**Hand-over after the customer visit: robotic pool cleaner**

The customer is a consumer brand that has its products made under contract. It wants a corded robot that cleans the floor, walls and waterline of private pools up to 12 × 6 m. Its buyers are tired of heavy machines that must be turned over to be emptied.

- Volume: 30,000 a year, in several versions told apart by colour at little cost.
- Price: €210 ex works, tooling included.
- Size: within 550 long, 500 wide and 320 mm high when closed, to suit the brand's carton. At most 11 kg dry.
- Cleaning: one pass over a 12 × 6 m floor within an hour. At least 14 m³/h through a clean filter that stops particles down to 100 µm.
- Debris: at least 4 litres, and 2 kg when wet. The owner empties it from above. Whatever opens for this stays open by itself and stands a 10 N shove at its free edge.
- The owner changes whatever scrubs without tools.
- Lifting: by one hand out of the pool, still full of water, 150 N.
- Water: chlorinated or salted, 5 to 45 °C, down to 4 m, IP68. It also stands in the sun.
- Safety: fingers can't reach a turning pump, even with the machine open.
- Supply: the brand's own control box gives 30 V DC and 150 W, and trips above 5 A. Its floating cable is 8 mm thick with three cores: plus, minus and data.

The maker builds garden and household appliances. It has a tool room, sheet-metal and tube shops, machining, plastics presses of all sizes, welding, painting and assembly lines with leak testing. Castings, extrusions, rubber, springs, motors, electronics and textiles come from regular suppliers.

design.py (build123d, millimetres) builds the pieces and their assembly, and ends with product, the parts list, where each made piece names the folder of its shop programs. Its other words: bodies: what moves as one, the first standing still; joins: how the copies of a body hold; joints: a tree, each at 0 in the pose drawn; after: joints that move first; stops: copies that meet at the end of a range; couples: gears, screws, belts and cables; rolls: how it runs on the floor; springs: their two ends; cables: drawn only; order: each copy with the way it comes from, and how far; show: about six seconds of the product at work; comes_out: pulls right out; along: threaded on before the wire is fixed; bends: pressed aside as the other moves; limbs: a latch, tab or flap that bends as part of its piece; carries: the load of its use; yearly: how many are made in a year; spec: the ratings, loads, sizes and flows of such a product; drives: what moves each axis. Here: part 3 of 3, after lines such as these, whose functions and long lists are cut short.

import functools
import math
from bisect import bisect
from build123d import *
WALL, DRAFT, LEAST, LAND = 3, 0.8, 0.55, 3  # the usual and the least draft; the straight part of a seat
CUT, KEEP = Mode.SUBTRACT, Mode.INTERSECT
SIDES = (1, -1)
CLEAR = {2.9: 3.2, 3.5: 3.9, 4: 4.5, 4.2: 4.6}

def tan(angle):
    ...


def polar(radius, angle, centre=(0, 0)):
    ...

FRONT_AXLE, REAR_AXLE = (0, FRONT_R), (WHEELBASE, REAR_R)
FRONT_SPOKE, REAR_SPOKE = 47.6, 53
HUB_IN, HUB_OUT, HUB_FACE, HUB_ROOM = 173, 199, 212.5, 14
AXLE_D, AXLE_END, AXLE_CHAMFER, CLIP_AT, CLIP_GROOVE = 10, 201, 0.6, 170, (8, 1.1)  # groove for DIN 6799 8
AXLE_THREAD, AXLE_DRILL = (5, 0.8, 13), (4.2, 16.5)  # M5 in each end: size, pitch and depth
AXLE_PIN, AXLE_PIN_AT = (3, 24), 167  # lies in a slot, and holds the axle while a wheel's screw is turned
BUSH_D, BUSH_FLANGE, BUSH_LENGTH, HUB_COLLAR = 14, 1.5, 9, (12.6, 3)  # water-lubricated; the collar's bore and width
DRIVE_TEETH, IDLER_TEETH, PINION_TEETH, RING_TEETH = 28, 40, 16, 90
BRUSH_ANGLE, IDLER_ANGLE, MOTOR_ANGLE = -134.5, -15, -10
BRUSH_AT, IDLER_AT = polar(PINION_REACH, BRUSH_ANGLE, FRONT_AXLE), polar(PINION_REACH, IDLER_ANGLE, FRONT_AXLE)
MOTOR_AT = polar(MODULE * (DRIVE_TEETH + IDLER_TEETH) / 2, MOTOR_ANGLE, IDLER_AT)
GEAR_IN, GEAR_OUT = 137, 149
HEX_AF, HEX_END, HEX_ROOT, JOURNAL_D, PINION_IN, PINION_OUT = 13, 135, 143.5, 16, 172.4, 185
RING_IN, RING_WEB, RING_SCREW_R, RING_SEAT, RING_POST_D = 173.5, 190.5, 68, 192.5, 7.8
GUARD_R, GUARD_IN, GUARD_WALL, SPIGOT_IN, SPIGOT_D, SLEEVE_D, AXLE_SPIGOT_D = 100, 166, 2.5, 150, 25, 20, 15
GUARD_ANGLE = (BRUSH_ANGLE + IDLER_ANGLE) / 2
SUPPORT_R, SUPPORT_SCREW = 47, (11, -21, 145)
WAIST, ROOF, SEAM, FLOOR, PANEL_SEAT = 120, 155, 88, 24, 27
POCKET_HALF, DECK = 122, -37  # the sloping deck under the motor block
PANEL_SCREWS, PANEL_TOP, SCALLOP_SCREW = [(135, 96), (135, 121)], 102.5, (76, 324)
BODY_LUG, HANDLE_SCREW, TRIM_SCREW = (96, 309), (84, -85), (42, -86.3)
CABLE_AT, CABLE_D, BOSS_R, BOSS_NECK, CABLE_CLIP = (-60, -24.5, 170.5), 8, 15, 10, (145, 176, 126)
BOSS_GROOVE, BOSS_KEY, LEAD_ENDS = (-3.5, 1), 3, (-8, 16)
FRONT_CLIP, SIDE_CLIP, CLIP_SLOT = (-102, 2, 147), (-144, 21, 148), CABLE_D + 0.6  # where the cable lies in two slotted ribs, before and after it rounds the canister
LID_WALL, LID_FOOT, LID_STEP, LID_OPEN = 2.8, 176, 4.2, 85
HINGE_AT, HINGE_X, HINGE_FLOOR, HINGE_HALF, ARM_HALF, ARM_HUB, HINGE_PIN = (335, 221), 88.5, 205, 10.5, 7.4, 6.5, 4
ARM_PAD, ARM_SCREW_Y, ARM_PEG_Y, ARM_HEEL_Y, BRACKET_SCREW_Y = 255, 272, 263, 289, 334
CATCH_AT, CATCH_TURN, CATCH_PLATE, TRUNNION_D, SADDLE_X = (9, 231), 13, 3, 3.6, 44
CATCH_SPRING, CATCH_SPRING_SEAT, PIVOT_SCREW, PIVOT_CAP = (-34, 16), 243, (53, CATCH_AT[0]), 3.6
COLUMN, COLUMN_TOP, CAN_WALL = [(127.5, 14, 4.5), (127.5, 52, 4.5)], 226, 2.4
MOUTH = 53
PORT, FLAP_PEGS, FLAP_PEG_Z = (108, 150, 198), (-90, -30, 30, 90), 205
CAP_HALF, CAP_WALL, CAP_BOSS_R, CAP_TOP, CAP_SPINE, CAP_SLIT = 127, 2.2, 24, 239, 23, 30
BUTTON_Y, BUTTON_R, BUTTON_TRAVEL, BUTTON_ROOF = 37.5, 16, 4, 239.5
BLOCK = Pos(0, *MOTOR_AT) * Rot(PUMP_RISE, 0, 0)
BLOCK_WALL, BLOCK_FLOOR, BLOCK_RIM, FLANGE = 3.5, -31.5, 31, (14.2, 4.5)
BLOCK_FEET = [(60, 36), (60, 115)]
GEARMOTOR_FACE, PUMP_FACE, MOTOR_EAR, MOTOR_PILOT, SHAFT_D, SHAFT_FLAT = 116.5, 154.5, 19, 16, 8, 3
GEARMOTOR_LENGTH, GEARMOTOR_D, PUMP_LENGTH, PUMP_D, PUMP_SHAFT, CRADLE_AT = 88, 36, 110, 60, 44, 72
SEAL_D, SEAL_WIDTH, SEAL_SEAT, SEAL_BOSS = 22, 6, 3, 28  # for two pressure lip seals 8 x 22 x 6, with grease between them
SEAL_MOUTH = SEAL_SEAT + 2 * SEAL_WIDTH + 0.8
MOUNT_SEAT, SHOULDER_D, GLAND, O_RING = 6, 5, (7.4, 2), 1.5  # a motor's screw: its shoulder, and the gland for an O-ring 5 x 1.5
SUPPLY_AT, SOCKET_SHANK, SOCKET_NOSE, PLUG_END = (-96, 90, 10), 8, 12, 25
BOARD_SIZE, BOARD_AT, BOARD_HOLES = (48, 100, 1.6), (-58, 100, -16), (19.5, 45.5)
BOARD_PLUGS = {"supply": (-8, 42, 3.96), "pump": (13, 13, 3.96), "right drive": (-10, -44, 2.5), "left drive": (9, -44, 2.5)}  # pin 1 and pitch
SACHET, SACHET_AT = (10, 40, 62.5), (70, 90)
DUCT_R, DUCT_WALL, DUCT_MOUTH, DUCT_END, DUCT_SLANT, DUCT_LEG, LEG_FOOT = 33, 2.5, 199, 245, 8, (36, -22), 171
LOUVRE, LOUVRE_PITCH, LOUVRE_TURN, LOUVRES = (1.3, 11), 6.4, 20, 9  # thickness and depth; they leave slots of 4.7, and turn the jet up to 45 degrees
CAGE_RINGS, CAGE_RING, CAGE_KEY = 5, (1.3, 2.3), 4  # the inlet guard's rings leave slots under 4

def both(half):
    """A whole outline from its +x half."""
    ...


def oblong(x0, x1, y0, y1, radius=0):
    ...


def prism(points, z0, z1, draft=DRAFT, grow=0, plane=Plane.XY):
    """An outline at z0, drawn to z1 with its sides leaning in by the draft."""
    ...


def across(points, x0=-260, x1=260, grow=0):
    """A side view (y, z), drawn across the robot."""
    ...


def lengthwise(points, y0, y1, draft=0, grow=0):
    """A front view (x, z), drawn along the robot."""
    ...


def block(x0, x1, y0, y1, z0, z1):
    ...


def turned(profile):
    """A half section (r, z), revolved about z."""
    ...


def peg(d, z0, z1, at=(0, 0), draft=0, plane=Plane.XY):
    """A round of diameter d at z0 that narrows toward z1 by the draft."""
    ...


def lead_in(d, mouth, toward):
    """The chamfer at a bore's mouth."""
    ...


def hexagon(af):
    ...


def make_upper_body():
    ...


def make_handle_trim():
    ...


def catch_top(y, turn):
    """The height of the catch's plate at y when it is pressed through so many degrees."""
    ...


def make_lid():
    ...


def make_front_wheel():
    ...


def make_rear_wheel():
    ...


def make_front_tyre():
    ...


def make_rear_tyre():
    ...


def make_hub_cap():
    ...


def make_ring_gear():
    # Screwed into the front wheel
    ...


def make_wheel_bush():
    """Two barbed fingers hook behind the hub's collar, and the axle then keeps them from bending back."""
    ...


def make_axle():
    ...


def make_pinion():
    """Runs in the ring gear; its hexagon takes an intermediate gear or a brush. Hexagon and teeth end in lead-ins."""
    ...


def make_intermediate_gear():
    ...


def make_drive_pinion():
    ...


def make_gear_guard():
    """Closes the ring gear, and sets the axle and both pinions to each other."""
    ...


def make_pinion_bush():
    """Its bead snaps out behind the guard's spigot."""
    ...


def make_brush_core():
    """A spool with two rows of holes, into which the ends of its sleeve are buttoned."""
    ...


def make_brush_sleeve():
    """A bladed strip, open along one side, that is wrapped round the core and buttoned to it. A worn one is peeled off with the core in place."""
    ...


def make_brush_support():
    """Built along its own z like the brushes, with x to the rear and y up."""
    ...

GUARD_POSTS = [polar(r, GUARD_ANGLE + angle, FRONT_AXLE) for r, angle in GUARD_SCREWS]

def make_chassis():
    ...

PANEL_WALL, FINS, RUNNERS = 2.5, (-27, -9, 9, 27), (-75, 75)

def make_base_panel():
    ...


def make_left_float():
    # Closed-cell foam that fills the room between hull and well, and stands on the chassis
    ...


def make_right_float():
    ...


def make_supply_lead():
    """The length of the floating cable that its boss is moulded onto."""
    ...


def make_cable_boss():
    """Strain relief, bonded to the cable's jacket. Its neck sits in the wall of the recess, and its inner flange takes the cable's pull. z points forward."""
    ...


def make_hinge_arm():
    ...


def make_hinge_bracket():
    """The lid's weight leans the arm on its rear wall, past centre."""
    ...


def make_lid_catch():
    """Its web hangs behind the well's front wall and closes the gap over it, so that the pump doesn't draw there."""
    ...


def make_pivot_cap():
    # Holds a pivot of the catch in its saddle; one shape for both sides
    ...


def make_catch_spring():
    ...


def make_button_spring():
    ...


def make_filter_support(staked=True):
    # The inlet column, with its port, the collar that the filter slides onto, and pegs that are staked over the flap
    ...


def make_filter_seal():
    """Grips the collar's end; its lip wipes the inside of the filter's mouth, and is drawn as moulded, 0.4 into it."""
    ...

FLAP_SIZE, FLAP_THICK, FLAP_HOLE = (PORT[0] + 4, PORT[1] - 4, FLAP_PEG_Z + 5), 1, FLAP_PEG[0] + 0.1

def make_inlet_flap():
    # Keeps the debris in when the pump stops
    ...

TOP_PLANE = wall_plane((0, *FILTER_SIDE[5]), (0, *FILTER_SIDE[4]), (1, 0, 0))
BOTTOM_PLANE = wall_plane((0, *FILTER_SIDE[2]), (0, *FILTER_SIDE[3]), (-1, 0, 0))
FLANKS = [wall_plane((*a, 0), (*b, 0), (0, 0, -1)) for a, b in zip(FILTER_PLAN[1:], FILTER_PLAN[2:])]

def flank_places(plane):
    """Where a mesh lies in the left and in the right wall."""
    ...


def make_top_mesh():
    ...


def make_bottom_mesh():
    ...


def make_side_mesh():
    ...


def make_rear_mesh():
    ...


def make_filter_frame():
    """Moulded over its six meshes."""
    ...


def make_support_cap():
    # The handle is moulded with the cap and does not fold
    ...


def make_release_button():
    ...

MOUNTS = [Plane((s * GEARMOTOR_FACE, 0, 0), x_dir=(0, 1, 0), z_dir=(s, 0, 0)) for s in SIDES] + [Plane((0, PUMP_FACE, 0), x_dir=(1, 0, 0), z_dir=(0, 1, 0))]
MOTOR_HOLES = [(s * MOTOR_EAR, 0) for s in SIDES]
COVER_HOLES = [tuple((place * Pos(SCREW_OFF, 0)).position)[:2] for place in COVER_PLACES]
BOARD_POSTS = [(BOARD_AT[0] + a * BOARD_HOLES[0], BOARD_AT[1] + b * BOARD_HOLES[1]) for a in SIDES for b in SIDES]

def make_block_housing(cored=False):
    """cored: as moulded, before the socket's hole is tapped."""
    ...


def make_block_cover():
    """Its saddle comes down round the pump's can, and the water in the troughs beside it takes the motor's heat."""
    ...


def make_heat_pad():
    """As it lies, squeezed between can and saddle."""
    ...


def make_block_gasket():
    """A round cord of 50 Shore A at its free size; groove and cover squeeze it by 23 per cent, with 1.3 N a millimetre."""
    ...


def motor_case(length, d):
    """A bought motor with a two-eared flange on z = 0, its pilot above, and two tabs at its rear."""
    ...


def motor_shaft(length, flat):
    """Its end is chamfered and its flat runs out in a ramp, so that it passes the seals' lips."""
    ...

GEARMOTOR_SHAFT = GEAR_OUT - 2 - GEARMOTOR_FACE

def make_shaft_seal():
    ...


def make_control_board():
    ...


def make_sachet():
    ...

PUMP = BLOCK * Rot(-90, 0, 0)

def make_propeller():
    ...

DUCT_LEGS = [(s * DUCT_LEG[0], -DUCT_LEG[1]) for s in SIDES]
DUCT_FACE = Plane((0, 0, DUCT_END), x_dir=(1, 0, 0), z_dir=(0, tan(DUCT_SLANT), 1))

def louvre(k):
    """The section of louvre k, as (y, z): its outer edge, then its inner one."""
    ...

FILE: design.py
def behind_louvres():
    """The room on the propeller's side of a line that zigzags from edge to edge of the louvres."""
    zigzag = [corner for k in range(LOUVRES) for corner in louvre(k)[::2]]
    face = [(y, DUCT_END - y * tan(DUCT_SLANT)) for y in (-40, zigzag[-1][0] + 1, 40)]
    return across([face[0], *zigzag, *face[1:], (40, DUCT_MOUTH), (-40, DUCT_MOUTH)], -40, 40)


def make_outlet_duct():
    """Its end is cut aslant, to stay inside the rear tyres. The blades run 22 behind the louvres' face."""
    with BuildPart() as louvres:
        # A row of gussets keeps the louvres from being spread
        add(prism(oblong(-1.1, 1.1, louvre(0)[1][0], louvre(LOUVRES - 1)[0][0]), DUCT_END - 16, DUCT_END + 6, LEAST))
        add(behind_louvres(), mode=CUT)
        add([across(louvre(k), -40, 40) for k in range(LOUVRES)])
        add(peg(2 * DUCT_R + DUCT_WALL, DUCT_MOUTH, DUCT_END + 6), mode=KEEP)
    with BuildPart() as duct:
        add(peg(2 * (DUCT_R + DUCT_WALL), DUCT_END + 6, DUCT_MOUTH, draft=-LEAST))
        for x, y in DUCT_LEGS:
            add([peg(13.4, DUCT_MOUTH, end, (x, y), LEAST) for end in (LEG_FOOT, DUCT_MOUTH + 12)])
            add(prism(oblong(DUCT_R, math.hypot(x, y), -4, 4), DUCT_MOUTH, DUCT_MOUTH + 12, LEAST).rotate(Axis.Z, math.degrees(math.atan2(y, x))))
        add([peg(2 * DUCT_R, DUCT_END + 6, DUCT_MOUTH - 1, draft=-LEAST), lead_in(2 * DUCT_R + 1, DUCT_MOUTH, DUCT_END)], mode=CUT)
        add(louvres.part)
        add(prism(oblong(-50, 50, -50, 50), 0, 20, 0, plane=DUCT_FACE), mode=CUT)
        add(block(-CAGE_KEY / 2 - 0.1, CAGE_KEY / 2 + 0.1, -40, -30, DUCT_MOUTH - 1, DUCT_MOUTH + 2.7), mode=CUT)
        with Locations(DUCT_LEGS):
            add([peg(8.5, LEG_FOOT + WALL, DUCT_END, draft=-LEAST), peg(CLEAR[4.2], LEG_FOOT - 1, LEG_FOOT + 4)], mode=CUT)
    return duct.part


CAGE_FROM = PUMP_FACE + SEAL_MOUTH
CAGE_LINE = [(SEAL_BOSS / 2 + 1.3, CAGE_FROM + 1), (DUCT_R - 0.9, DUCT_MOUTH - 1)]


def make_inlet_guard():
    """A cone of rings from the seals' boss to the duct's mouth. It keeps fingers in the empty well from the propeller, and centres the duct on the shaft."""
    (r0, z0), (r1, z1) = CAGE_LINE
    thick, high = CAGE_RING
    boss, spigot = SEAL_BOSS / 2 - 0.05, DUCT_R + 0.22
    with BuildPart() as guard:
        add(turned([(boss + 0.4, CAGE_FROM - 3.5), (boss + 2, CAGE_FROM - 3.5), (boss + 2.1, CAGE_FROM - 1), (boss + 2.1, CAGE_FROM + 2), (9, CAGE_FROM + 2), (9, CAGE_FROM), (boss, CAGE_FROM), (boss, CAGE_FROM - 2.7)]))
        add(turned([(spigot - 1.6, DUCT_MOUTH - 2), (DUCT_R + DUCT_WALL - 0.3, DUCT_MOUTH - 2), (DUCT_R + DUCT_WALL - 0.3, DUCT_MOUTH), (spigot, DUCT_MOUTH), (spigot, DUCT_MOUTH + 2.5), (spigot - 1.5, DUCT_MOUTH + 2.5)]))
        for k in range(1, CAGE_RINGS):
            r, z = r0 + (r1 - r0) * k / CAGE_RINGS, z0 + (z1 - z0) * k / CAGE_RINGS
            add(turned(oblong(r - thick / 2, r + thick / 2, z - high / 2, z + high / 2)))
        with PolarLocations(0, 6):
            add(lengthwise([(r0 - 1.5, z0), (r0, z0 - 3), (r1 + 1.5, z1), (r1 - 0.5, z1 + 2)], -1, 1))
        add(block(-CAGE_KEY / 2, CAGE_KEY / 2, -DUCT_R - DUCT_WALL + 0.4, 0.5 - spigot, DUCT_MOUTH - 1, DUCT_MOUTH + 2.5))
    return guard.part


# ---------------------------------------------------------------- standard parts, stainless A4
def make_tapping_screw(d, length):
    head, high = 1.9 * d, 0.83 * d
    with BuildPart() as screw:
        add(turned([(0, -length), (0.1 * d, -length), (d / 2, 0.8 * d - length), (d / 2, 0), (head / 2, 0), (head / 2, 0.55 * high), (0.33 * head, high), (0, high)]))
        add([prism(oblong(-0.5 * d, 0.5 * d, -0.1 * d, 0.1 * d), high + 0.1, 0.4 * high, 0).rotate(Axis.Z, turn) for turn in (0, 90)], mode=CUT)
    return screw.part


def make_pan_screw(d, length):
    head, high = {4: (8, 3.1), 5: (9.5, 3.7)}[d]
    with BuildPart() as screw:
        add(turned([(0, -length), (0.38 * d, -length), (d / 2, 0.12 * d - length), (d / 2, 0), (head / 2, 0), (head / 2, 0.45 * high), (0.3 * head, high), (0, high)]))
        add([prism(oblong(-0.5 * d, 0.5 * d, -0.1 * d, 0.1 * d), high + 0.1, 0.4 * high, 0).rotate(Axis.Z, turn) for turn in (0, 90)], mode=CUT)
    return screw.part


def make_shoulder_screw():
    with BuildPart() as screw:
        add(turned([(0, -6 - MOUNT_SEAT), (1.5, -6 - MOUNT_SEAT), (2, -5.5 - MOUNT_SEAT), (2, -MOUNT_SEAT), (SHOULDER_D / 2, -MOUNT_SEAT), (SHOULDER_D / 2, 0), (4.5, 0), (4.5, 4, 0.5), (0, 4)]))
        add(prism(hexagon(2.5), 4, 1.6, 0), mode=CUT)
    return screw.part


def make_o_ring():
    with BuildPart() as ring:
        Torus((SHOULDER_D + O_RING) / 2, O_RING / 2)
    return ring.part


def make_washer(bore, outer, thickness):
    with BuildPart() as washer:
        add(turned([(bore / 2, 0), (outer / 2, 0), (outer / 2, thickness), (bore / 2, thickness)]))
    return washer.part


def make_e_clip():
    with BuildPart() as clip:
        add(make_washer(CLIP_GROOVE[0], 16, 1))
        add(block(0, 9, -3.3, 3.3, -1, 2), mode=CUT)
    return clip.part


def make_pin(d, length):
    with BuildPart() as pin:
        Cylinder(d / 2, length, align=(Align.CENTER, Align.CENTER, Align.MIN))
        chamfer(pin.edges().filter_by(GeomType.CIRCLE), 0.4)
    return pin.part

def make_supply_socket():
    # Three poles and a key; the O-ring under its hexagon is not drawn
    with BuildPart() as socket_:
        add([turned([(0, -SOCKET_SHANK), (8, -SOCKET_SHANK), (8, SOCKET_NOSE), (0, SOCKET_NOSE)]), prism(hexagon(19), 0, 3.5, 0)])
        add([peg(11, 5, SOCKET_NOSE + 1), block(5, 6.4, -1, 1, 5, SOCKET_NOSE + 1)], mode=CUT)
        with PolarLocations(2.8, 3, 60):
            add(peg(1.5, 4, 10))
    return socket_.part


def make_supply_plug():
    """Moulded on the cable, with a ring nut."""
    with BuildPart() as plug:
        add(turned([(8, 5), (10.6, 5), (10.6, 16), (7.2, 18), (6, PLUG_END), (CABLE_D / 2, PLUG_END), (CABLE_D / 2, PLUG_END - 6), (0, PLUG_END - 6), (0, 5.5), (5.4, 5.5), (5.4, SOCKET_NOSE), (8, SOCKET_NOSE)]))
        add(block(5, 6.2, -0.9, 0.9, 5.5, SOCKET_NOSE))
        with PolarLocations(2.8, 3, 60):
            add(peg(1.55, 5, 10.5), mode=CUT)
    return plug.part


# ---------------------------------------------------------------- places
def shaft(side, at, turn=0):
    """The frame of what turns on a cross shaft at (y, z): z outward, x at so many degrees from rearward toward up."""
    return Plane((0, *at), x_dir=(0, *polar(1, turn)), z_dir=(side, 0, 0)).location


def meshing(turn, teeth, toward, other):
    """How a gear stands that meshes from outside with one that stands at turn."""
    return toward + 180 + 180 / other - (turn - toward) * teeth / other


def point(place, *at):
    return [round(v, 3) for v in (place * Pos(*at)).position]


def way(place, *to):
    return [round(v, 4) for v in (place * Pos(*to)).position - place.position]


BRUSH_TURN, IDLER_TURN = (angle + (FRONT_SPOKE - angle) * RING_TEETH / PINION_TEETH for angle in (BRUSH_ANGLE, IDLER_ANGLE))
MOTOR_TURN = meshing(IDLER_TURN, IDLER_TEETH, MOTOR_ANGLE, DRIVE_TEETH)
FRONTS, REARS = [shaft(s, FRONT_AXLE, FRONT_SPOKE) for s in SIDES], [shaft(s, REAR_AXLE, REAR_SPOKE) for s in SIDES]
BRUSHES, IDLERS, MOTORS = ([shaft(s, at, turn) for s in SIDES] for at, turn in ((BRUSH_AT, BRUSH_TURN), (IDLER_AT, IDLER_TURN), (MOTOR_AT, MOTOR_TURN)))
GUARDS = [shaft(s, FRONT_AXLE, GUARD_ANGLE) for s in SIDES]
AXLES = [GUARDS[0], shaft(1, REAR_AXLE)]
AXLE_ENDS = [shaft(s, at, 90) for at in (FRONT_AXLE, REAR_AXLE) for s in SIDES]
MOUNT_PLACES = [BLOCK * plane.location for plane in MOUNTS]
BOARD, SUPPLY = BLOCK * Pos(*BOARD_AT), BLOCK * Pos(*SUPPLY_AT) * Rot(0, -90, 0)
RAISED = Pos(0, *HINGE_AT) * Rot(-LID_OPEN, 0, 0) * Pos(0, -HINGE_AT[0], -HINGE_AT[1])
CABLE_ENTRY = Pos(*CABLE_AT) * Rot(90, 0, 0)
OVER = Rot(180, 0, 0)
HOME = Location()

if __name__ == "__main__":
    front_wheel, rear_wheel, front_tyre, rear_tyre, ring_gear = make_front_wheel(), make_rear_wheel(), make_front_tyre(), make_rear_tyre(), make_ring_gear()
    hub_cap, wheel_bush, axle, e_clip = make_hub_cap(), make_wheel_bush(), make_axle(), make_e_clip()
    gear_guard, pinion, pinion_bush, intermediate_gear, drive_pinion = make_gear_guard(), make_pinion(), make_pinion_bush(), make_intermediate_gear(), make_drive_pinion()
    brush_core, brush_sleeve, side_mesh, rear_mesh = make_brush_core(), make_brush_sleeve(), make_side_mesh(), make_rear_mesh()
    hinge_arm, hinge_bracket, hinge_pin, pivot_cap = make_hinge_arm(), make_hinge_bracket(), make_pin(HINGE_PIN, 20), make_pivot_cap()
    gearmotor, gearmotor_shaft, shaft_seal = motor_case(GEARMOTOR_LENGTH, GEARMOTOR_D), motor_shaft(GEARMOTOR_SHAFT, 14), make_shaft_seal()
    large_screw, medium_screw, short_screw, small_screw = (make_tapping_screw(*size) for size in ((4.2, 13), (3.5, 13), (3.5, 9.5), (2.9, 9.5)))
    m4_screw, m5_screw, wheel_washer = make_pan_screw(4, 12), make_pan_screw(5, 12), make_washer(5.3, 15, 1.2)
    shoulder_screw, o_ring, axle_pin = make_shoulder_screw(), make_o_ring(), make_pin(*AXLE_PIN)
    assembly = Compound(children=[
        HOME * make_chassis(),  # Chassis-1
        HOME * make_upper_body(),  # Upper body-1
        HOME * make_handle_trim(),  # Handle trim-1
        HOME * make_base_panel(),  # Base panel-1
        CABLE_ENTRY * make_cable_boss(),  # Cable boss-1
        CABLE_ENTRY * make_supply_lead(),  # Supply lead-1
        HOME * make_left_float(),  # Left float-1
        HOME * make_right_float(),  # Right float-1
        *[Pos(s * BODY_LUG[0], BODY_LUG[1], ROOF + WALL) * large_screw for s in SIDES],  # Body screw
        *[Pos(s * x, y, ROOF - WALL) * OVER * large_screw for x, y in (HANDLE_SCREW, TRIM_SCREW) for s in SIDES],  # Handle screw
        *[Pos(s * x, y, z - PANEL_WALL) * OVER * medium_screw for x, y, z in (*((*p, PANEL_SEAT) for p in PANEL_SCREWS), (*SCALLOP_SCREW, PANEL_TOP)) for s in SIDES],  # Panel screw
        *[place * axle for place in AXLES],  # Axle
        *[place * Pos(-AXLE_PIN[1] / 2, 0, AXLE_PIN_AT) * Rot(0, 90, 0) * axle_pin for place in AXLES],  # Axle pin
        *[place * Pos(0, 0, CLIP_AT + 0.05) * e_clip for place in AXLE_ENDS],  # Axle clip
        *[place * Pos(0, 0, AXLE_END) * wheel_washer for place in AXLE_ENDS],  # Wheel washer
        *[place * Pos(0, 0, AXLE_END + 1.2) * m5_screw for place in AXLE_ENDS],  # Wheel screw
        *[place * front_wheel for place in FRONTS],  # Front wheel
        *[place * front_tyre for place in FRONTS],  # Front tyre
        *[place * ring_gear for place in FRONTS],  # Ring gear
        *[place * Pos(*polar(RING_SCREW_R, 120 * k), RING_WEB) * OVER * medium_screw for place in FRONTS for k in range(3)],  # Ring screw
        *[place * rear_wheel for place in REARS],  # Rear wheel
        *[place * rear_tyre for place in REARS],  # Rear tyre
        *[place * end * wheel_bush for place in FRONTS + REARS for end in (Pos(0, 0, HUB_IN - BUSH_FLANGE), Pos(0, 0, HUB_OUT + BUSH_FLANGE) * OVER * Rot(0, 0, 90))],  # Wheel bush
        *[place * hub_cap for place in FRONTS + REARS],  # Hub cap
        *[place * gear_guard for place in GUARDS],  # Gear guard
        *[shaft(s, at) * Pos(0, 0, GUARD_IN + GUARD_WALL) * large_screw for s in SIDES for at in GUARD_POSTS],  # Guard screw
        *[shaft(s, at) * pinion_bush for at in (IDLER_AT, BRUSH_AT) for s in SIDES],  # Pinion bush
        *[place * pinion for place in IDLERS + BRUSHES],  # Pinion
        *[place * Pos(0, 0, HEX_END + 2) * short_screw for place in IDLERS + BRUSHES],  # Pinion screw
        *[place * intermediate_gear for place in IDLERS],  # Intermediate gear
        *[place * brush_core for place in BRUSHES],  # Brush core
        *[place * brush_sleeve for place in BRUSHES],  # Brush sleeve
        shaft(1, BRUSH_AT) * make_brush_support(),  # Brush support-1
        *[Pos(s * SUPPORT_SCREW[0], SUPPORT_SCREW[1] - WALL, SUPPORT_SCREW[2]) * Rot(90, 0, 0) * medium_screw for s in SIDES],  # Support screw
        BLOCK * make_block_housing(),  # Block housing-1
        BLOCK * make_block_gasket(),  # Block gasket-1
        BLOCK * make_block_cover(),  # Block cover-1
        *[BLOCK * Pos(*at, BLOCK_RIM + WALL) * medium_screw for at in COVER_HOLES],  # Cover screw
        *[BLOCK * Pos(*at, DECK - WALL) * OVER * large_screw for at in both(BLOCK_FEET)],  # Block screw
        *[place * gearmotor for place in MOUNT_PLACES[:2]],  # Gearmotor
        *[place * Pos(0, 0, GEARMOTOR_FACE) * gearmotor_shaft for place in MOTORS],  # Gearmotor shaft
        *[place * drive_pinion for place in MOTORS],  # Drive pinion
        *[place * Pos(0, 0, GEAR_OUT) * m4_screw for place in MOTORS] + [PUMP * Pos(0, 0, PUMP_FACE + PUMP_SHAFT + WALL) * m4_screw],  # Shaft screw
        MOUNT_PLACES[2] * motor_case(PUMP_LENGTH, PUMP_D),  # Pump motor-1
        PUMP * Pos(0, 0, PUMP_FACE) * motor_shaft(PUMP_SHAFT, 17),  # Pump motor shaft-1
        BLOCK * make_heat_pad(),  # Heat pad-1
        *[place * Pos(0, 0, SEAL_SEAT + k * SEAL_WIDTH) * shaft_seal for place in MOUNT_PLACES for k in (0, 1)],  # Shaft seal
        *[place * Pos(*at, MOUNT_SEAT - GLAND[1] + O_RING / 2) * o_ring for place in MOUNT_PLACES for at in MOTOR_HOLES],  # Screw O-ring
        *[place * Pos(*at, MOUNT_SEAT) * shoulder_screw for place in MOUNT_PLACES for at in MOTOR_HOLES],  # Motor screw
        BOARD * make_control_board(),  # Control board-1
        *[BLOCK * Pos(*at, BOARD_AT[2] + BOARD_SIZE[2]) * small_screw for at in BOARD_POSTS],  # Board screw
        SUPPLY * make_supply_socket(),  # Supply socket-1
        SUPPLY * make_supply_plug(),  # Supply plug-1
        BLOCK * Pos(*SACHET_AT, BLOCK_FLOOR) * make_sachet(),  # Desiccant-1
        PUMP * make_inlet_guard(),  # Inlet guard-1
        PUMP * make_propeller(),  # Propeller-1
        PUMP * make_outlet_duct(),  # Outlet duct-1
        *[PUMP * Pos(*at, LEG_FOOT + WALL) * large_screw for at in DUCT_LEGS],  # Duct screw
        RAISED * make_lid(),  # Lid-1
        *[RAISED * Pos(s * HINGE_X, 0, 0) * hinge_arm for s in SIDES],  # Hinge arm
        *[RAISED * Pos(s * HINGE_X, ARM_SCREW_Y, ARM_PAD - 2.5) * OVER * medium_screw for s in SIDES],  # Arm screw
        *[Pos(s * HINGE_X, 0, 0) * hinge_bracket for s in SIDES],  # Hinge bracket
        *[Pos(s * HINGE_X - 10, *HINGE_AT) * Rot(0, 90, 0) * hinge_pin for s in SIDES],  # Hinge pin
        *[Pos(s * HINGE_X, BRACKET_SCREW_Y, HINGE_FLOOR - WALL) * OVER * medium_screw for s in SIDES],  # Bracket screw
        RAISED * make_lid_catch(),  # Lid catch-1
        RAISED * Pos(*CATCH_SPRING, catch_top(0, 0)) * make_catch_spring(),  # Catch spring-1
        *[RAISED * Pos(s * SADDLE_X, *CATCH_AT) * Rot(0, 0, 90 - 90 * s) * pivot_cap for s in SIDES],  # Pivot cap
        *[RAISED * Pos(s * PIVOT_SCREW[0], PIVOT_SCREW[1], CATCH_AT[1] - PIVOT_CAP) * OVER * small_screw for s in SIDES],  # Pivot screw
        HOME * make_filter_support(),  # Filter support-1
        HOME * make_support_cap(),  # Support cap-1
        Pos(0, BUTTON_Y, 0) * make_release_button(),  # Release button-1
        Pos(0, BUTTON_Y, COLUMN_TOP) * make_button_spring(),  # Button spring-1
        Pos(0, MOUTH + FLAP_THICK, FLAP_SIZE[1]) * Rot(90, 0, 0) * make_inlet_flap(),  # Inlet flap-1
        HOME * make_filter_seal(),  # Filter seal-1
        HOME * make_filter_frame(),  # Filter frame-1
        TOP_PLANE.location * make_top_mesh(),  # Top mesh-1
        BOTTOM_PLANE.location * make_bottom_mesh(),  # Bottom mesh-1
        *[place * side_mesh for place in flank_places(FLANKS[0])],  # Side mesh
        *[place * rear_mesh for place in flank_places(FLANKS[1])],  # Rear mesh
    ])


# ---------------------------------------------------------------- product
def named(piece, *numbers):
    return [f"{piece}-{n}" for n in numbers]


def run(piece, first, last):
    return named(piece, *range(first, last + 1))


def made(material, finish, **more):
    return {"material": material, "finish": finish, **more}


def stainless(name, **more):
    return {"bought": name, "material": "stainless steel 316", "finish": "stainless steel", **more}


def tapped(d, pitch, at, z0, z1):
    return {"male": False, "d": d, "pitch": pitch, "from": [*at, z0], "to": [*at, z1]}


def put(copies, come_from=None, travel=40, **more):
    return {"put": [copies] if isinstance(copies, str) else copies, **({"from": come_from, "travel": travel} if come_from else {}), **more}


GREY, DARK, BLACK, BLUE, WHITE = (f"{colour} plastic" for colour in ("#6a6266", "#3a3638", "#141414", "#4fb0ea", "#e9e9ec"))
MADE = {
    "Chassis": made("PP-GF30", "#4a4448 plastic"), "Upper body": made("ASA", GREY), "Handle trim": made("ASA", BLUE), "Base panel": made("PP-GF30", "#24242a plastic"),
    "Cable boss": made("TPU", "black rubber"), "Left float": made("foam", "#303030 plastic"), "Right float": made("foam", "#303030 plastic"),
    "Axle": made("stainless steel 316", "stainless steel", threads=[tapped(*AXLE_THREAD[:2], (0, 0), s * AXLE_END, s * (AXLE_END - AXLE_THREAD[2])) for s in SIDES]),
    "Front wheel": made("ASA", "#797176 plastic"), "Rear wheel": made("ASA", "#797176 plastic"), "Hub cap": made("ASA", "#797176 plastic"),
    "Front tyre": made("TPU", "#232124 rubber"), "Rear tyre": made("TPU", "#232124 rubber"),
    "Ring gear": made("acetal (POM)", DARK), "Wheel bush": made("acetal (POM)", WHITE), "Gear guard": made("ASA", GREY), "Pinion bush": made("HDPE", WHITE),
    "Pinion": made("acetal (POM)", WHITE), "Intermediate gear": made("acetal (POM)", WHITE), "Drive pinion": made("acetal (POM)", WHITE),
    "Brush core": made("PP-GF30", BLACK), "Brush sleeve": made("TPE", "#77777c plastic"), "Brush support": made("acetal (POM)", BLACK),
    "Block housing": made("PP-GF30", BLACK, threads=[{"male": False, "d": 16, "pitch": 1.5, "from": list(SUPPLY_AT), "to": [SUPPLY_AT[0] + 10, *SUPPLY_AT[1:]]}]),
    "Block gasket": made("rubber EPDM", "black rubber"), "Block cover": made("PP-GF30", BLACK), "Control board": made("FR4", "green plastic"),
    "Inlet guard": made("PP-GF30", "#b9b9bd plastic"), "Propeller": made("PP-GF30", "#b9b9bd plastic"), "Outlet duct": made("PP-GF30", "#b9b9bd plastic"),
    "Lid": made("ASA", "#4d474a plastic"), "Hinge arm": made("acetal (POM)", BLACK), "Hinge bracket": made("acetal (POM)", BLACK),
    "Lid catch": made("acetal (POM)", BLUE), "Catch spring": made("stainless steel 316", "stainless steel"), "Pivot cap": made("ASA", "#4d474a plastic"),
    "Filter support": made("ABS", BLACK, set=True), "Support cap": made("ABS", BLACK), "Release button": made("acetal (POM)", "#e6e04a plastic"), "Button spring": made("stainless steel 316", "stainless steel"),
    "Inlet flap": made("rubber EPDM", "black rubber"), "Filter seal": made("TPE", "black rubber"), "Filter frame": made("PP", BLACK),
    "Top mesh": made("fabric", WHITE), "Bottom mesh": made("fabric", WHITE), "Side mesh": made("fabric", WHITE), "Rear mesh": made("fabric", WHITE),
}
GEARMOTOR = "brushed DC motor with gearhead 36 mm, 30 V 0.4 A, 120 rpm 0.4 N m, with hard-chromed shaft, thermal cut-out and suppression capacitors"
PUMP_MOTOR = "brushed DC motor 60 x 110, 30 V 100 W, 2700 rpm 0.27 N m, ball bearings, with hard-chromed shaft, thermal cut-out and suppression capacitors"
# The motors come with their supplier's two-eared flange and a shaft of 8 with a flat of 7
FLANGE_THREADS = [tapped(4, 0.7, at, 0, -7) for at in MOTOR_HOLES]
BOUGHT = {
    **{name: stainless("TAPPING 4.2x13") for name in ("Body screw", "Handle screw", "Guard screw", "Block screw", "Duct screw")},
    **{name: stainless("TAPPING 3.5x13") for name in ("Panel screw", "Ring screw", "Support screw", "Cover screw", "Arm screw", "Bracket screw")},
    "Pinion screw": stainless("TAPPING 3.5x9.5"),
    **{name: stainless("TAPPING 2.9x9.5") for name in ("Board screw", "Pivot screw")},
    # The machine screws are ordered with a locking patch, which their standard's name leaves out
    "Shaft screw": stainless("ISO7045 M4x12"), "Wheel screw": stainless("ISO7045 M5x12"),
    # A motor's screw is tightened on its shoulder, steel on steel, and its O-ring seals on that shoulder: neither needs a preload in the plastic
    "Motor screw": stainless("socket shoulder screw 5 x 6, M4 x 6, A4", grams=3, threads=[{**tapped(4, 0.7, (0, 0), -MOUNT_SEAT, -MOUNT_SEAT - 6), "male": True}]),
    "Screw O-ring": {"bought": "ORING 5x1.5", "material": "rubber EPDM", "finish": "black rubber"},
    "Axle clip": stainless("DIN6799 8"), "Axle pin": stainless("ISO2338 3x24"), "Hinge pin": stainless("ISO2338 4x20"), "Wheel washer": stainless("wide washer DIN 9021 M5, A4", grams=1.5),
    "Heat pad": {"bought": "self-adhesive thermal gap pad 86 x 75 x 1.3, 3 W/mK", "material": "silicone", "finish": "#8a93a8 rubber", "grams": 20},
    "Supply lead": {"bought": "floating pool cable, 3 cores, 8 mm, PUR jacket", "material": "TPU", "finish": "#9a9a9e rubber", "grams": 2},
    "Gearmotor": {"bought": GEARMOTOR, "material": "steel", "finish": "zinc steel", "grams": 400, "threads": FLANGE_THREADS},
    "Gearmotor shaft": stainless(GEARMOTOR, grams=20, threads=[tapped(4, 0.7, (0, 0), GEARMOTOR_SHAFT, GEARMOTOR_SHAFT - 11)]),
    "Pump motor": {"bought": PUMP_MOTOR, "material": "steel", "finish": "zinc steel", "grams": 1220, "threads": FLANGE_THREADS},
    "Pump motor shaft": stainless(PUMP_MOTOR, grams=30, threads=[tapped(4, 0.7, (0, 0), PUMP_SHAFT, PUMP_SHAFT - 11)]),
    "Shaft seal": {"bought": "pressure shaft seal 8 x 22 x 6, form BABSL, FKM, stainless spring, 3 bar at 3000 rpm", "material": "rubber FKM", "finish": "black rubber", "grams": 3.5},
    "Supply socket": {"bought": "3-pole panel socket M16, IP68, 30 V 10 A, with O-ring", "material": "PBT-GF30", "finish": BLACK, "grams": 8, "threads": [{**tapped(16, 1.5, (0, 0), *ends), "male": True} for ends in ((0, -SOCKET_SHANK), (SOCKET_NOSE, 4))]},
    "Supply plug": {"bought": "3-pole plug with ring nut, IP68, 30 V 10 A, moulded on the floating supply lead", "material": "PBT-GF30", "finish": BLACK, "grams": 10, "threads": [tapped(16, 1.5, (0, 0), 5, SOCKET_NOSE)]},
    "Desiccant": {"bought": "silica gel sachet 20 g", "material": "fabric", "finish": WHITE, "grams": 20},
}

UP, DOWN, FRONTWARD, REARWARD = [0, 0, 1], [0, 0, -1], [0, -1, 0], [0, 1, 0]
LEFT_RIGHT = [(1, "left", 1), (2, "right", -1)]
BLOCK_UP, BLOCK_DOWN, PUMP_OUT = way(BLOCK, 0, 0, 1), way(BLOCK, 0, 0, -1), way(BLOCK, 0, 1, 0)
LID_UNDER = way(RAISED, 0, 0, -1)
MESHES = ["Top mesh-1", "Bottom mesh-1", *named("Side mesh", 1, 2), *named("Rear mesh", 1, 2)]
FLAP_ROOT = PORT[2] + 2 - FLAP_SIZE[1]
LIFT = 230  # the canister is clear of the well
RATIO = RING_TEETH / PINION_TEETH * IDLER_TEETH / DRIVE_TEETH


def hinge(name, at, on="chassis", axis=(1, 0, 0), **more):
    return {"name": name, "type": "hinge", "on": on, "moves": name, "at": list(at), "axis": list(axis), **more}


def wheel_steps(kind, n, number, s):
    """A wheel with its bushes and tyre, built aside."""
    inward_, outward = [-s, 0, 0], [s, 0, 0]
    steps = [put(f"{kind} wheel-{n}"), put(f"Wheel bush-{2 * number - 1}", inward_), put(f"Wheel bush-{2 * number}", outward), put(f"{kind} tyre-{n}", outward, 50)]
    steps += [put(f"Ring gear-{n}", inward_), put(run("Ring screw", 3 * n - 2, 3 * n), inward_)] if kind == "Front" else []
    return [{"group": f"wheel {number}", "steps": steps}, put(f"@wheel {number}", outward, 60), *(put(f"{piece}-{number}", outward) for piece in ("Wheel washer", "Wheel screw", "Hub cap"))]


def mount_steps(n, come_from):
    return [put(named(piece, 2 * n - 1, 2 * n), come_from) for piece in ("Screw O-ring", "Motor screw")]


def seal_steps(n, come_from):
    return [put(f"Shaft seal-{k}", come_from) for k in (2 * n - 1, 2 * n)]


def lead(colour, d, *stations):
    """A wire in the motor block, through (point, direction) in the block's frame."""
    return {"d": d, "finish": f"{colour} plastic", "through": [["chassis", point(BLOCK, *at), way(BLOCK, *to)] for at, to in stations]}


def pin(plug, number):
    x, y, pitch = BOARD_PLUGS[plug]
    return BOARD_AT[0] + x + pitch * number, BOARD_AT[1] + y, BOARD_AT[2] + BOARD_SIZE[2]


def motor_leads():
    leads, rear = [], GEARMOTOR_FACE - GEARMOTOR_LENGTH
    for k, (colour, tab) in enumerate((("red", -12), ("black", 12))):
        x, y, z = pin("pump", k)
        leads.append(lead(colour, 2, ((x, y, z), (0, 0, 1)), ((x, y - 14, 12 + 3 * k), (0, -1, 0)), ((x, 46, 12 + 3 * k), (0, -1, 0)), ((tab - 9, 33 - 3 * k, 4 + 3 * k), (1, 0, -0.4)), ((tab, PUMP_FACE - PUMP_LENGTH, 0), (0, 1, 0))))
        for plug, s in (("right drive", -1), ("left drive", 1)):
            x, y, z = pin(plug, k)
            high = 8 + 2 * k + 4 * (s > 0) + 10
            leads.append(lead(colour, 1.4, ((x, y, z), (0, 0, 1)), ((x + 8, y - 12, high - 4), (1, -1, 0)), ((-20, 27, high - 4), (1, -0.5, 0)), ((s * (6 + 4 * k), tab + 5, 10), (0, -0.6, -1)), ((s * rear, tab, 0), (s, 0, 0))))
    for k, colour in enumerate(("brown", "blue", "yellow")):
        x, y, z = pin("supply", k)
        leads.append(lead(colour, 2, ((SUPPLY_AT[0] + SOCKET_SHANK, SUPPLY_AT[1] + 2.4 * (1 - k), SUPPLY_AT[2]), (1, 0, 0)), ((x, SUPPLY_AT[1] + 26, SUPPLY_AT[2] + 2), (0, 1, 0)), ((x, y - 12, SUPPLY_AT[2]), (0, 1, 0)), ((x, y, z), (0, 0, -1))))
    return leads


product = {
    "name": "Robotic pool cleaner",
    "yearly": 30000,
    "pieces": {**{name: {"folder": name.lower().replace(" ", "_"), **words} for name, words in MADE.items()}, **BOUGHT},
    "bodies": {
        "chassis": ["Chassis-1"],
        **{f"{side} wheel": [f"{p}-{n}" for p in ("Front wheel", "Front tyre", "Ring gear", "Hub cap")] + run("Ring screw", 3 * n - 2, 3 * n) + run("Wheel bush", 2 * n - 1, 2 * n) for n, side, s in LEFT_RIGHT},
        **{f"{side} rear wheel": [f"Rear wheel-{n}", f"Rear tyre-{n}", f"Hub cap-{n + 2}", *run("Wheel bush", 2 * n + 3, 2 * n + 4)] for n, side, s in LEFT_RIGHT},
        **{f"{side} brush": [f"Brush core-{n}", f"Brush sleeve-{n}", f"Pinion-{n + 2}", f"Pinion screw-{n + 2}"] for n, side, s in LEFT_RIGHT},
        **{f"{side} intermediate": [f"{p}-{n}" for p in ("Intermediate gear", "Pinion", "Pinion screw")] for n, side, s in LEFT_RIGHT},
        **{f"{side} motor": [f"{p}-{n}" for p in ("Gearmotor shaft", "Drive pinion", "Shaft screw")] for n, side, s in LEFT_RIGHT},
        "pump": ["Pump motor shaft-1", "Propeller-1", "Shaft screw-3"],
        "lid": ["Lid-1", "Catch spring-1", *(copy for p in ("Hinge arm", "Arm screw", "Pivot cap", "Pivot screw") for copy in named(p, 1, 2))],
        "catch": ["Lid catch-1"],
        "canister": ["Filter support-1", "Support cap-1", "Inlet flap-1", "Filter seal-1", "Button spring-1"],
        "filter": ["Filter frame-1", *MESHES],
        "button": ["Release button-1"],
    },
    "joins": [
        *([f"{kind} tyre-{n}", f"{kind} wheel-{n}", "press"] for kind in ("Front", "Rear") for n in (1, 2)),
        # The bushes are a light press fit too, but their barbs and beads are what holds them
        *([f"Wheel bush-{2 * k + end}", wheel, "snap"] for k, wheel in enumerate(named("Front wheel", 1, 2) + named("Rear wheel", 1, 2)) for end in (1, 2)),
        *([f"Hub cap-{k + 1}", wheel, "snap"] for k, wheel in enumerate(named("Front wheel", 1, 2) + named("Rear wheel", 1, 2))),
        *([f"Pinion bush-{k + 1}", f"Gear guard-{k % 2 + 1}", "snap"] for k in range(4)),
        *([f"Brush sleeve-{n}", f"Brush core-{n}", "snap"] for n in (1, 2)),
        *([f"Hinge pin-{n}", f"Hinge bracket-{n}", "press"] for n in (1, 2)),
        *([seal, "Block housing-1", "press"] for seal in run("Shaft seal", 1, 6)),
        *([f"Axle pin-{n}", f"Axle-{n}", "press"] for n in (1, 2)),
        *([f"{side} float-1", "Upper body-1", "press"] for side in ("Left", "Right")),
        ["Cable boss-1", "Supply lead-1", "overmould"],
        ["Filter seal-1", "Filter support-1", "press"],
        ["Heat pad-1", "Pump motor-1", "glue"],
        *([f"Axle clip-{k + 1}", f"Axle-{k // 2 + 1}", "snap"] for k in range(4)),
        *([mesh, "Filter frame-1", "overmould"] for mesh in MESHES),
        ["Support cap-1", "Filter support-1", "weld"],  # ultrasonic
        ["Filter support-1", "Inlet flap-1", "stake"],
    ],
    "joints": [
        *(hinge(f"{side} {what}", (s * x, *at)) for what, x, at in (("wheel", 186, FRONT_AXLE), ("rear wheel", 186, REAR_AXLE), ("brush", 158, BRUSH_AT), ("intermediate", 158, IDLER_AT), ("motor", 110, MOTOR_AT)) for n, side, s in LEFT_RIGHT),
        hinge("pump", point(BLOCK, 0, 145, 0), axis=PUMP_OUT),
        # The lid stands open at 0 and is shut at the end of its range
        hinge("lid", (0, *HINGE_AT), range=[0, LID_OPEN], after={"catch": CATCH_TURN}),
        hinge("catch", point(RAISED, 0, *CATCH_AT), on="lid", range=[0, CATCH_TURN]),
        {"name": "canister", "type": "slide", "on": "chassis", "moves": "canister", "at": [0, 33, FLOOR + WALL], "axis": UP, "range": [0, LIFT], "comes_out": True},
        # The filter is taken off in the hand, clear of the robot; its slide ends short of the open lid
        {"name": "filter", "type": "slide", "on": "canister", "moves": "filter", "at": [0, MOUTH, 130], "axis": REARWARD, "range": [0, 64], "comes_out": True, "after": {"canister": LIFT, "button": BUTTON_TRAVEL}},
        {"name": "button", "type": "slide", "on": "canister", "moves": "button", "at": [0, BUTTON_Y, CAP_TOP], "axis": DOWN, "range": [0, BUTTON_TRAVEL]},
    ],
    "limbs": [{"name": "flap", "of": "Inlet flap-1", "box": [[-120, -1, -1], [120, FLAP_ROOT, 2]], "at": [0, MOUTH + FLAP_THICK, FLAP_SIZE[1] + FLAP_ROOT], "axis": [1, 0, 0], "range": [0, 60]}],
    "bends": [["Filter seal-1", "Filter frame-1"]],
    "stops": [
        {"joint": "lid", "at": 0, "between": ["Hinge arm-1", "Hinge bracket-1"]}, {"joint": "lid", "at": LID_OPEN, "between": ["Lid-1", "Upper body-1"]},
        *({"joint": "catch", "at": at, "between": ["Lid catch-1", "Lid-1"]} for at in (0, CATCH_TURN)),
        {"joint": "canister", "at": 0, "between": ["Filter support-1", "Chassis-1"]}, {"joint": "filter", "at": 0, "between": ["Filter frame-1", "Filter support-1"]},
        {"joint": "button", "at": 0, "between": ["Release button-1", "Support cap-1"]}, {"joint": "button", "at": BUTTON_TRAVEL, "between": ["Release button-1", "Filter support-1"]},
    ],
    # Each motor drives its wheel, and the wheel its brush; the couples count all turns from the wheel
    "couples": [couple for n, side, s in LEFT_RIGHT for couple in (
        {"follows": f"{side} brush", "drive": f"{side} wheel", "ratio": RING_TEETH / PINION_TEETH, "between": [f"Pinion-{n + 2}", f"Ring gear-{n}"]},
        {"follows": f"{side} intermediate", "drive": f"{side} wheel", "ratio": RING_TEETH / PINION_TEETH, "between": [f"Pinion-{n}", f"Ring gear-{n}"]},
        {"follows": f"{side} motor", "drive": f"{side} intermediate", "ratio": -IDLER_TEETH / DRIVE_TEETH, "between": [f"Drive pinion-{n}", f"Intermediate gear-{n}"]},
    )],
    # Wheels: 0.4 N m and, at the bridges' limit, 1.2 N m, through 8 to 1 at 90 per cent. Pump: its peak is what the supply's 5 A give.
    "drives": [
        *({"joint": f"{side} wheel", "by": [f"Gearmotor-{n}", f"Gearmotor shaft-{n}"], "rated": round(0.4 * RATIO * 0.9, 1), "peak": round(1.2 * RATIO * 0.9, 1), "speed": round(120 * 6 / RATIO)} for n, side, s in LEFT_RIGHT),
        {"joint": "pump", "by": ["Pump motor-1", "Pump motor shaft-1"], "rated": 0.27, "peak": 0.38, "speed": 2700 * 6},
    ],
    "rolls": {"along": FRONTWARD, "wheels": [[f"{side} {joint}", f"{kind} tyre-{n}"] for joint, kind in (("wheel", "Front"), ("rear wheel", "Rear")) for n, side, s in LEFT_RIGHT]},
    "springs": [
        {"copy": "Catch spring-1", "from": ["catch", point(RAISED, *CATCH_SPRING, catch_top(0, 0))], "to": ["lid", point(RAISED, *CATCH_SPRING, CATCH_SPRING_SEAT)]},
        {"copy": "Button spring-1", "from": ["canister", [0, BUTTON_Y, COLUMN_TOP]], "to": ["button", [0, BUTTON_Y, BUTTON_ROOF]]},
    ],
    # Rails. 30 V, 5 A from the control box on the poolside, whose stop key cuts it: floating cable (plus, minus, data), supply plug and socket, plug J1, fuse F1.
    # The box trips above 5 A. Bridges and regulators lie behind F2, 2 A. Data is a 30 V open-drain line, shifted to 3.3 V by Q2.
    # 5 V, 15 mA from U1 for the gate driver U5; 3.3 V, 10 mA from U2 for the controller U3 and the accelerometer U4.
    # Pump motor, 3.4 A: switch Q1 with shunt R1 (dry running, full filter), plug J2, red and black 0.75 mm2 leads. It is throttled to half speed while the robot backs or turns, which quarters its jet.
    # Right and left gearmotors, 0.4 A and 1.4 A at the limit: bridges U6 and U7 with shunts R8 and R9 (a jam), plugs J3 and J4, red and black 0.34 mm2 leads. No brakes, no encoders.
    # The floating cable goes on for 18 m from its boss to the control box; both are left out
    "cables": [
        {"d": CABLE_D, "finish": "#9a9a9e rubber", "through": [["chassis", at, to] for at, to in (
            (point(CABLE_ENTRY, 0, 0, LEAD_ENDS[0]), REARWARD), ([-80, 7.5, 157], [-0.83, 0, -0.56]), (list(FRONT_CLIP), [-1, -0.25, -0.2]), ([-119, 0.5, 146], [-1, 0.05, 0]),
            (list(SIDE_CLIP), [-0.2, 1, 0]), ([-144, 120, 143], REARWARD), ([-CABLE_CLIP[0], *CABLE_CLIP[1:]], [0, 1, -0.3]), (point(SUPPLY, 0, 0, PLUG_END), [1, 0, 0]), (point(SUPPLY, 0, 0, PLUG_END - 6), [1, 0, 0]))]},
        *motor_leads(),
    ],
    "order": [
        {"group": "motor block", "steps": [
            put("Block housing-1"), put("Supply socket-1", [-1, 0, 0]), *seal_steps(1, [1, 0, 0]), *seal_steps(2, [-1, 0, 0]), *seal_steps(3, PUMP_OUT),
            put(["Pump motor-1", "Pump motor shaft-1"], path=[way(BLOCK, 0, -PUMP_SHAFT - 1, 0), way(BLOCK, 0, 0, 70)]), *mount_steps(3, PUMP_OUT),
            *(step for n, side, s in LEFT_RIGHT for step in (
                put([f"Gearmotor-{n}", f"Gearmotor shaft-{n}"], path=[[-s * (GEARMOTOR_SHAFT + 1), 0, 0], way(BLOCK, 0, 0, 70)]), *mount_steps(n, [s, 0, 0]),
                *(put(f"{piece}-{n}", [s, 0, 0]) for piece in ("Drive pinion", "Shaft screw")))),
            *(put(copies, BLOCK_UP, 70) for copies in ("Control board-1", run("Board screw", 1, 4), "Desiccant-1", "Heat pad-1", "Block gasket-1", "Block cover-1", run("Cover screw", 1, len(COVER_HOLES)))),
            *(put(copies, PUMP_OUT, 90) for copies in ("Inlet guard-1", "Propeller-1", "Shaft screw-3", "Outlet duct-1", named("Duct screw", 1, 2))),
        ]},

        {"group": "lid", "steps": [
            put("Lid-1"), *(put(copies, LID_UNDER) for copies in ("Catch spring-1", "Lid catch-1", named("Pivot cap", 1, 2), named("Pivot screw", 1, 2), named("Hinge arm", 1, 2), named("Arm screw", 1, 2))),
            put(named("Hinge bracket", 1, 2), DOWN), *(put(f"Hinge pin-{n}", [s, 0, 0], 25) for n, side, s in LEFT_RIGHT),
        ]},
        {"group": "top", "steps": [put("Upper body-1"), put(["Left float-1", "Right float-1"], DOWN, 170), put("@lid", UP, 60), put(named("Bracket screw", 1, 2), DOWN)]},
        {"group": "brushes", "steps": [put("Brush support-1"), *(put(f"Brush core-{n}", [s, 0, 0], 150) for n, side, s in LEFT_RIGHT)]},
        {"group": "cable", "steps": [put("Supply lead-1"), put("Cable boss-1", FRONTWARD)]},
        *({"group": f"axle {n}", "steps": [put(f"Axle-{n}"), put(f"Axle pin-{n}", way(place, 1, 0, 0), 30)]} for n, place in enumerate(AXLES, 1)),
        {"group": "filter", "steps": [put(MESHES), put("Filter frame-1", REARWARD, 250)]},
        {"group": "canister", "steps": [
            put("Filter support-1"), put("Inlet flap-1", REARWARD), put("Filter seal-1", REARWARD), put("Button spring-1", UP), put("Release button-1", UP), put("Support cap-1", UP),
            put("@filter", REARWARD, 40, aside={"Release button-1": [0, 0, -BUTTON_TRAVEL]}),
        ]},
        put("Chassis-1"), put("@motor block", UP, 220), put(run("Block screw", 1, 4), BLOCK_DOWN, 90), put("Supply plug-1", path=[[-9, 0, 0], [0, 0, 120]]),
        *(step for n, side, s in LEFT_RIGHT for step in (
            put(f"Gear guard-{n}", [s, 0, 0]), put(run("Guard screw", 3 * n - 2, 3 * n), [s, 0, 0]),
            put(f"Intermediate gear-{n}", path=[[0, *polar(-6, MOTOR_ANGLE)], [0, 0, 130]]), put(named("Pinion bush", n, n + 2), [s, 0, 0]), put(f"Pinion-{n}", [s, 0, 0], 60), put(f"Pinion screw-{n}", [s, 0, 0], 60))),
        *(put(f"@axle {n}", [1, 0, 0], 420) for n in (1, 2)), put(run("Axle clip", 1, 4), DOWN, 15),
        put("@cable", UP), put("@top", UP, 150), put(named("Body screw", 1, 2), UP, 100), put("Handle trim-1", UP), put(run("Handle screw", 1, 4), DOWN),
        put("@brushes", FRONTWARD, 130), put(named("Support screw", 1, 2), FRONTWARD, 90),
        *(put(f"{piece}-{n + 2}", [s, 0, 0], 60) for n, side, s in LEFT_RIGHT for piece in ("Pinion", "Pinion screw")),
        *(put(f"Brush sleeve-{n}", in_place="wound") for n in (1, 2)),
        put("Base panel-1", DOWN, 90), put(run("Panel screw", 1, 6), DOWN),
        *(step for kind, first in (("Front", 0), ("Rear", 2)) for n, side, s in LEFT_RIGHT for step in wheel_steps(kind, n, n + first, s)),
        put("@canister", UP, 240),
    ],
    "show": [
        {"move": {"catch": CATCH_TURN}, "seconds": 0.3}, {"move": {"lid": LID_OPEN}, "seconds": 1.2}, {"move": {"catch": 0}, "seconds": 0.3},
        {"move": {"roll": 450, "pump": 3600}, "seconds": 2.8, "steady": True}, {"move": {"roll": 200, "pump": 5400}, "seconds": 1.6, "steady": True},
    ],
    "carries": [{"on": ["Filter frame-1"], "newtons": 20}],  # two kilograms of wet leaves and sand
    "spec": {
        "size": [430, 480, None], "grams": 9500, "volts": 30, "watts": 150, "ip": 68, "depth_m": 4, "use": "swimming pool, under water, outdoor", "celsius": [5, 45],
        "loads": [{"on": "Upper body-1", "newtons": 150, "way": UP, "at": [0, -95, 175]}],  # lifted by its handle, full of water
        # Debris needs its bore as far as the filter; only strained water goes on through the pump's guards
        "flows": [{"of": "water", "bar": 0.05, "in": [0, 33, FLOOR + 1], "out": out, "open": {"lid": LID_OPEN, "flap": 60}, "bore": bore} for out, bore in (([0, 130, 170], 10), (point(PUMP, 16, 2, DUCT_END - 3), 3))],
    },
}
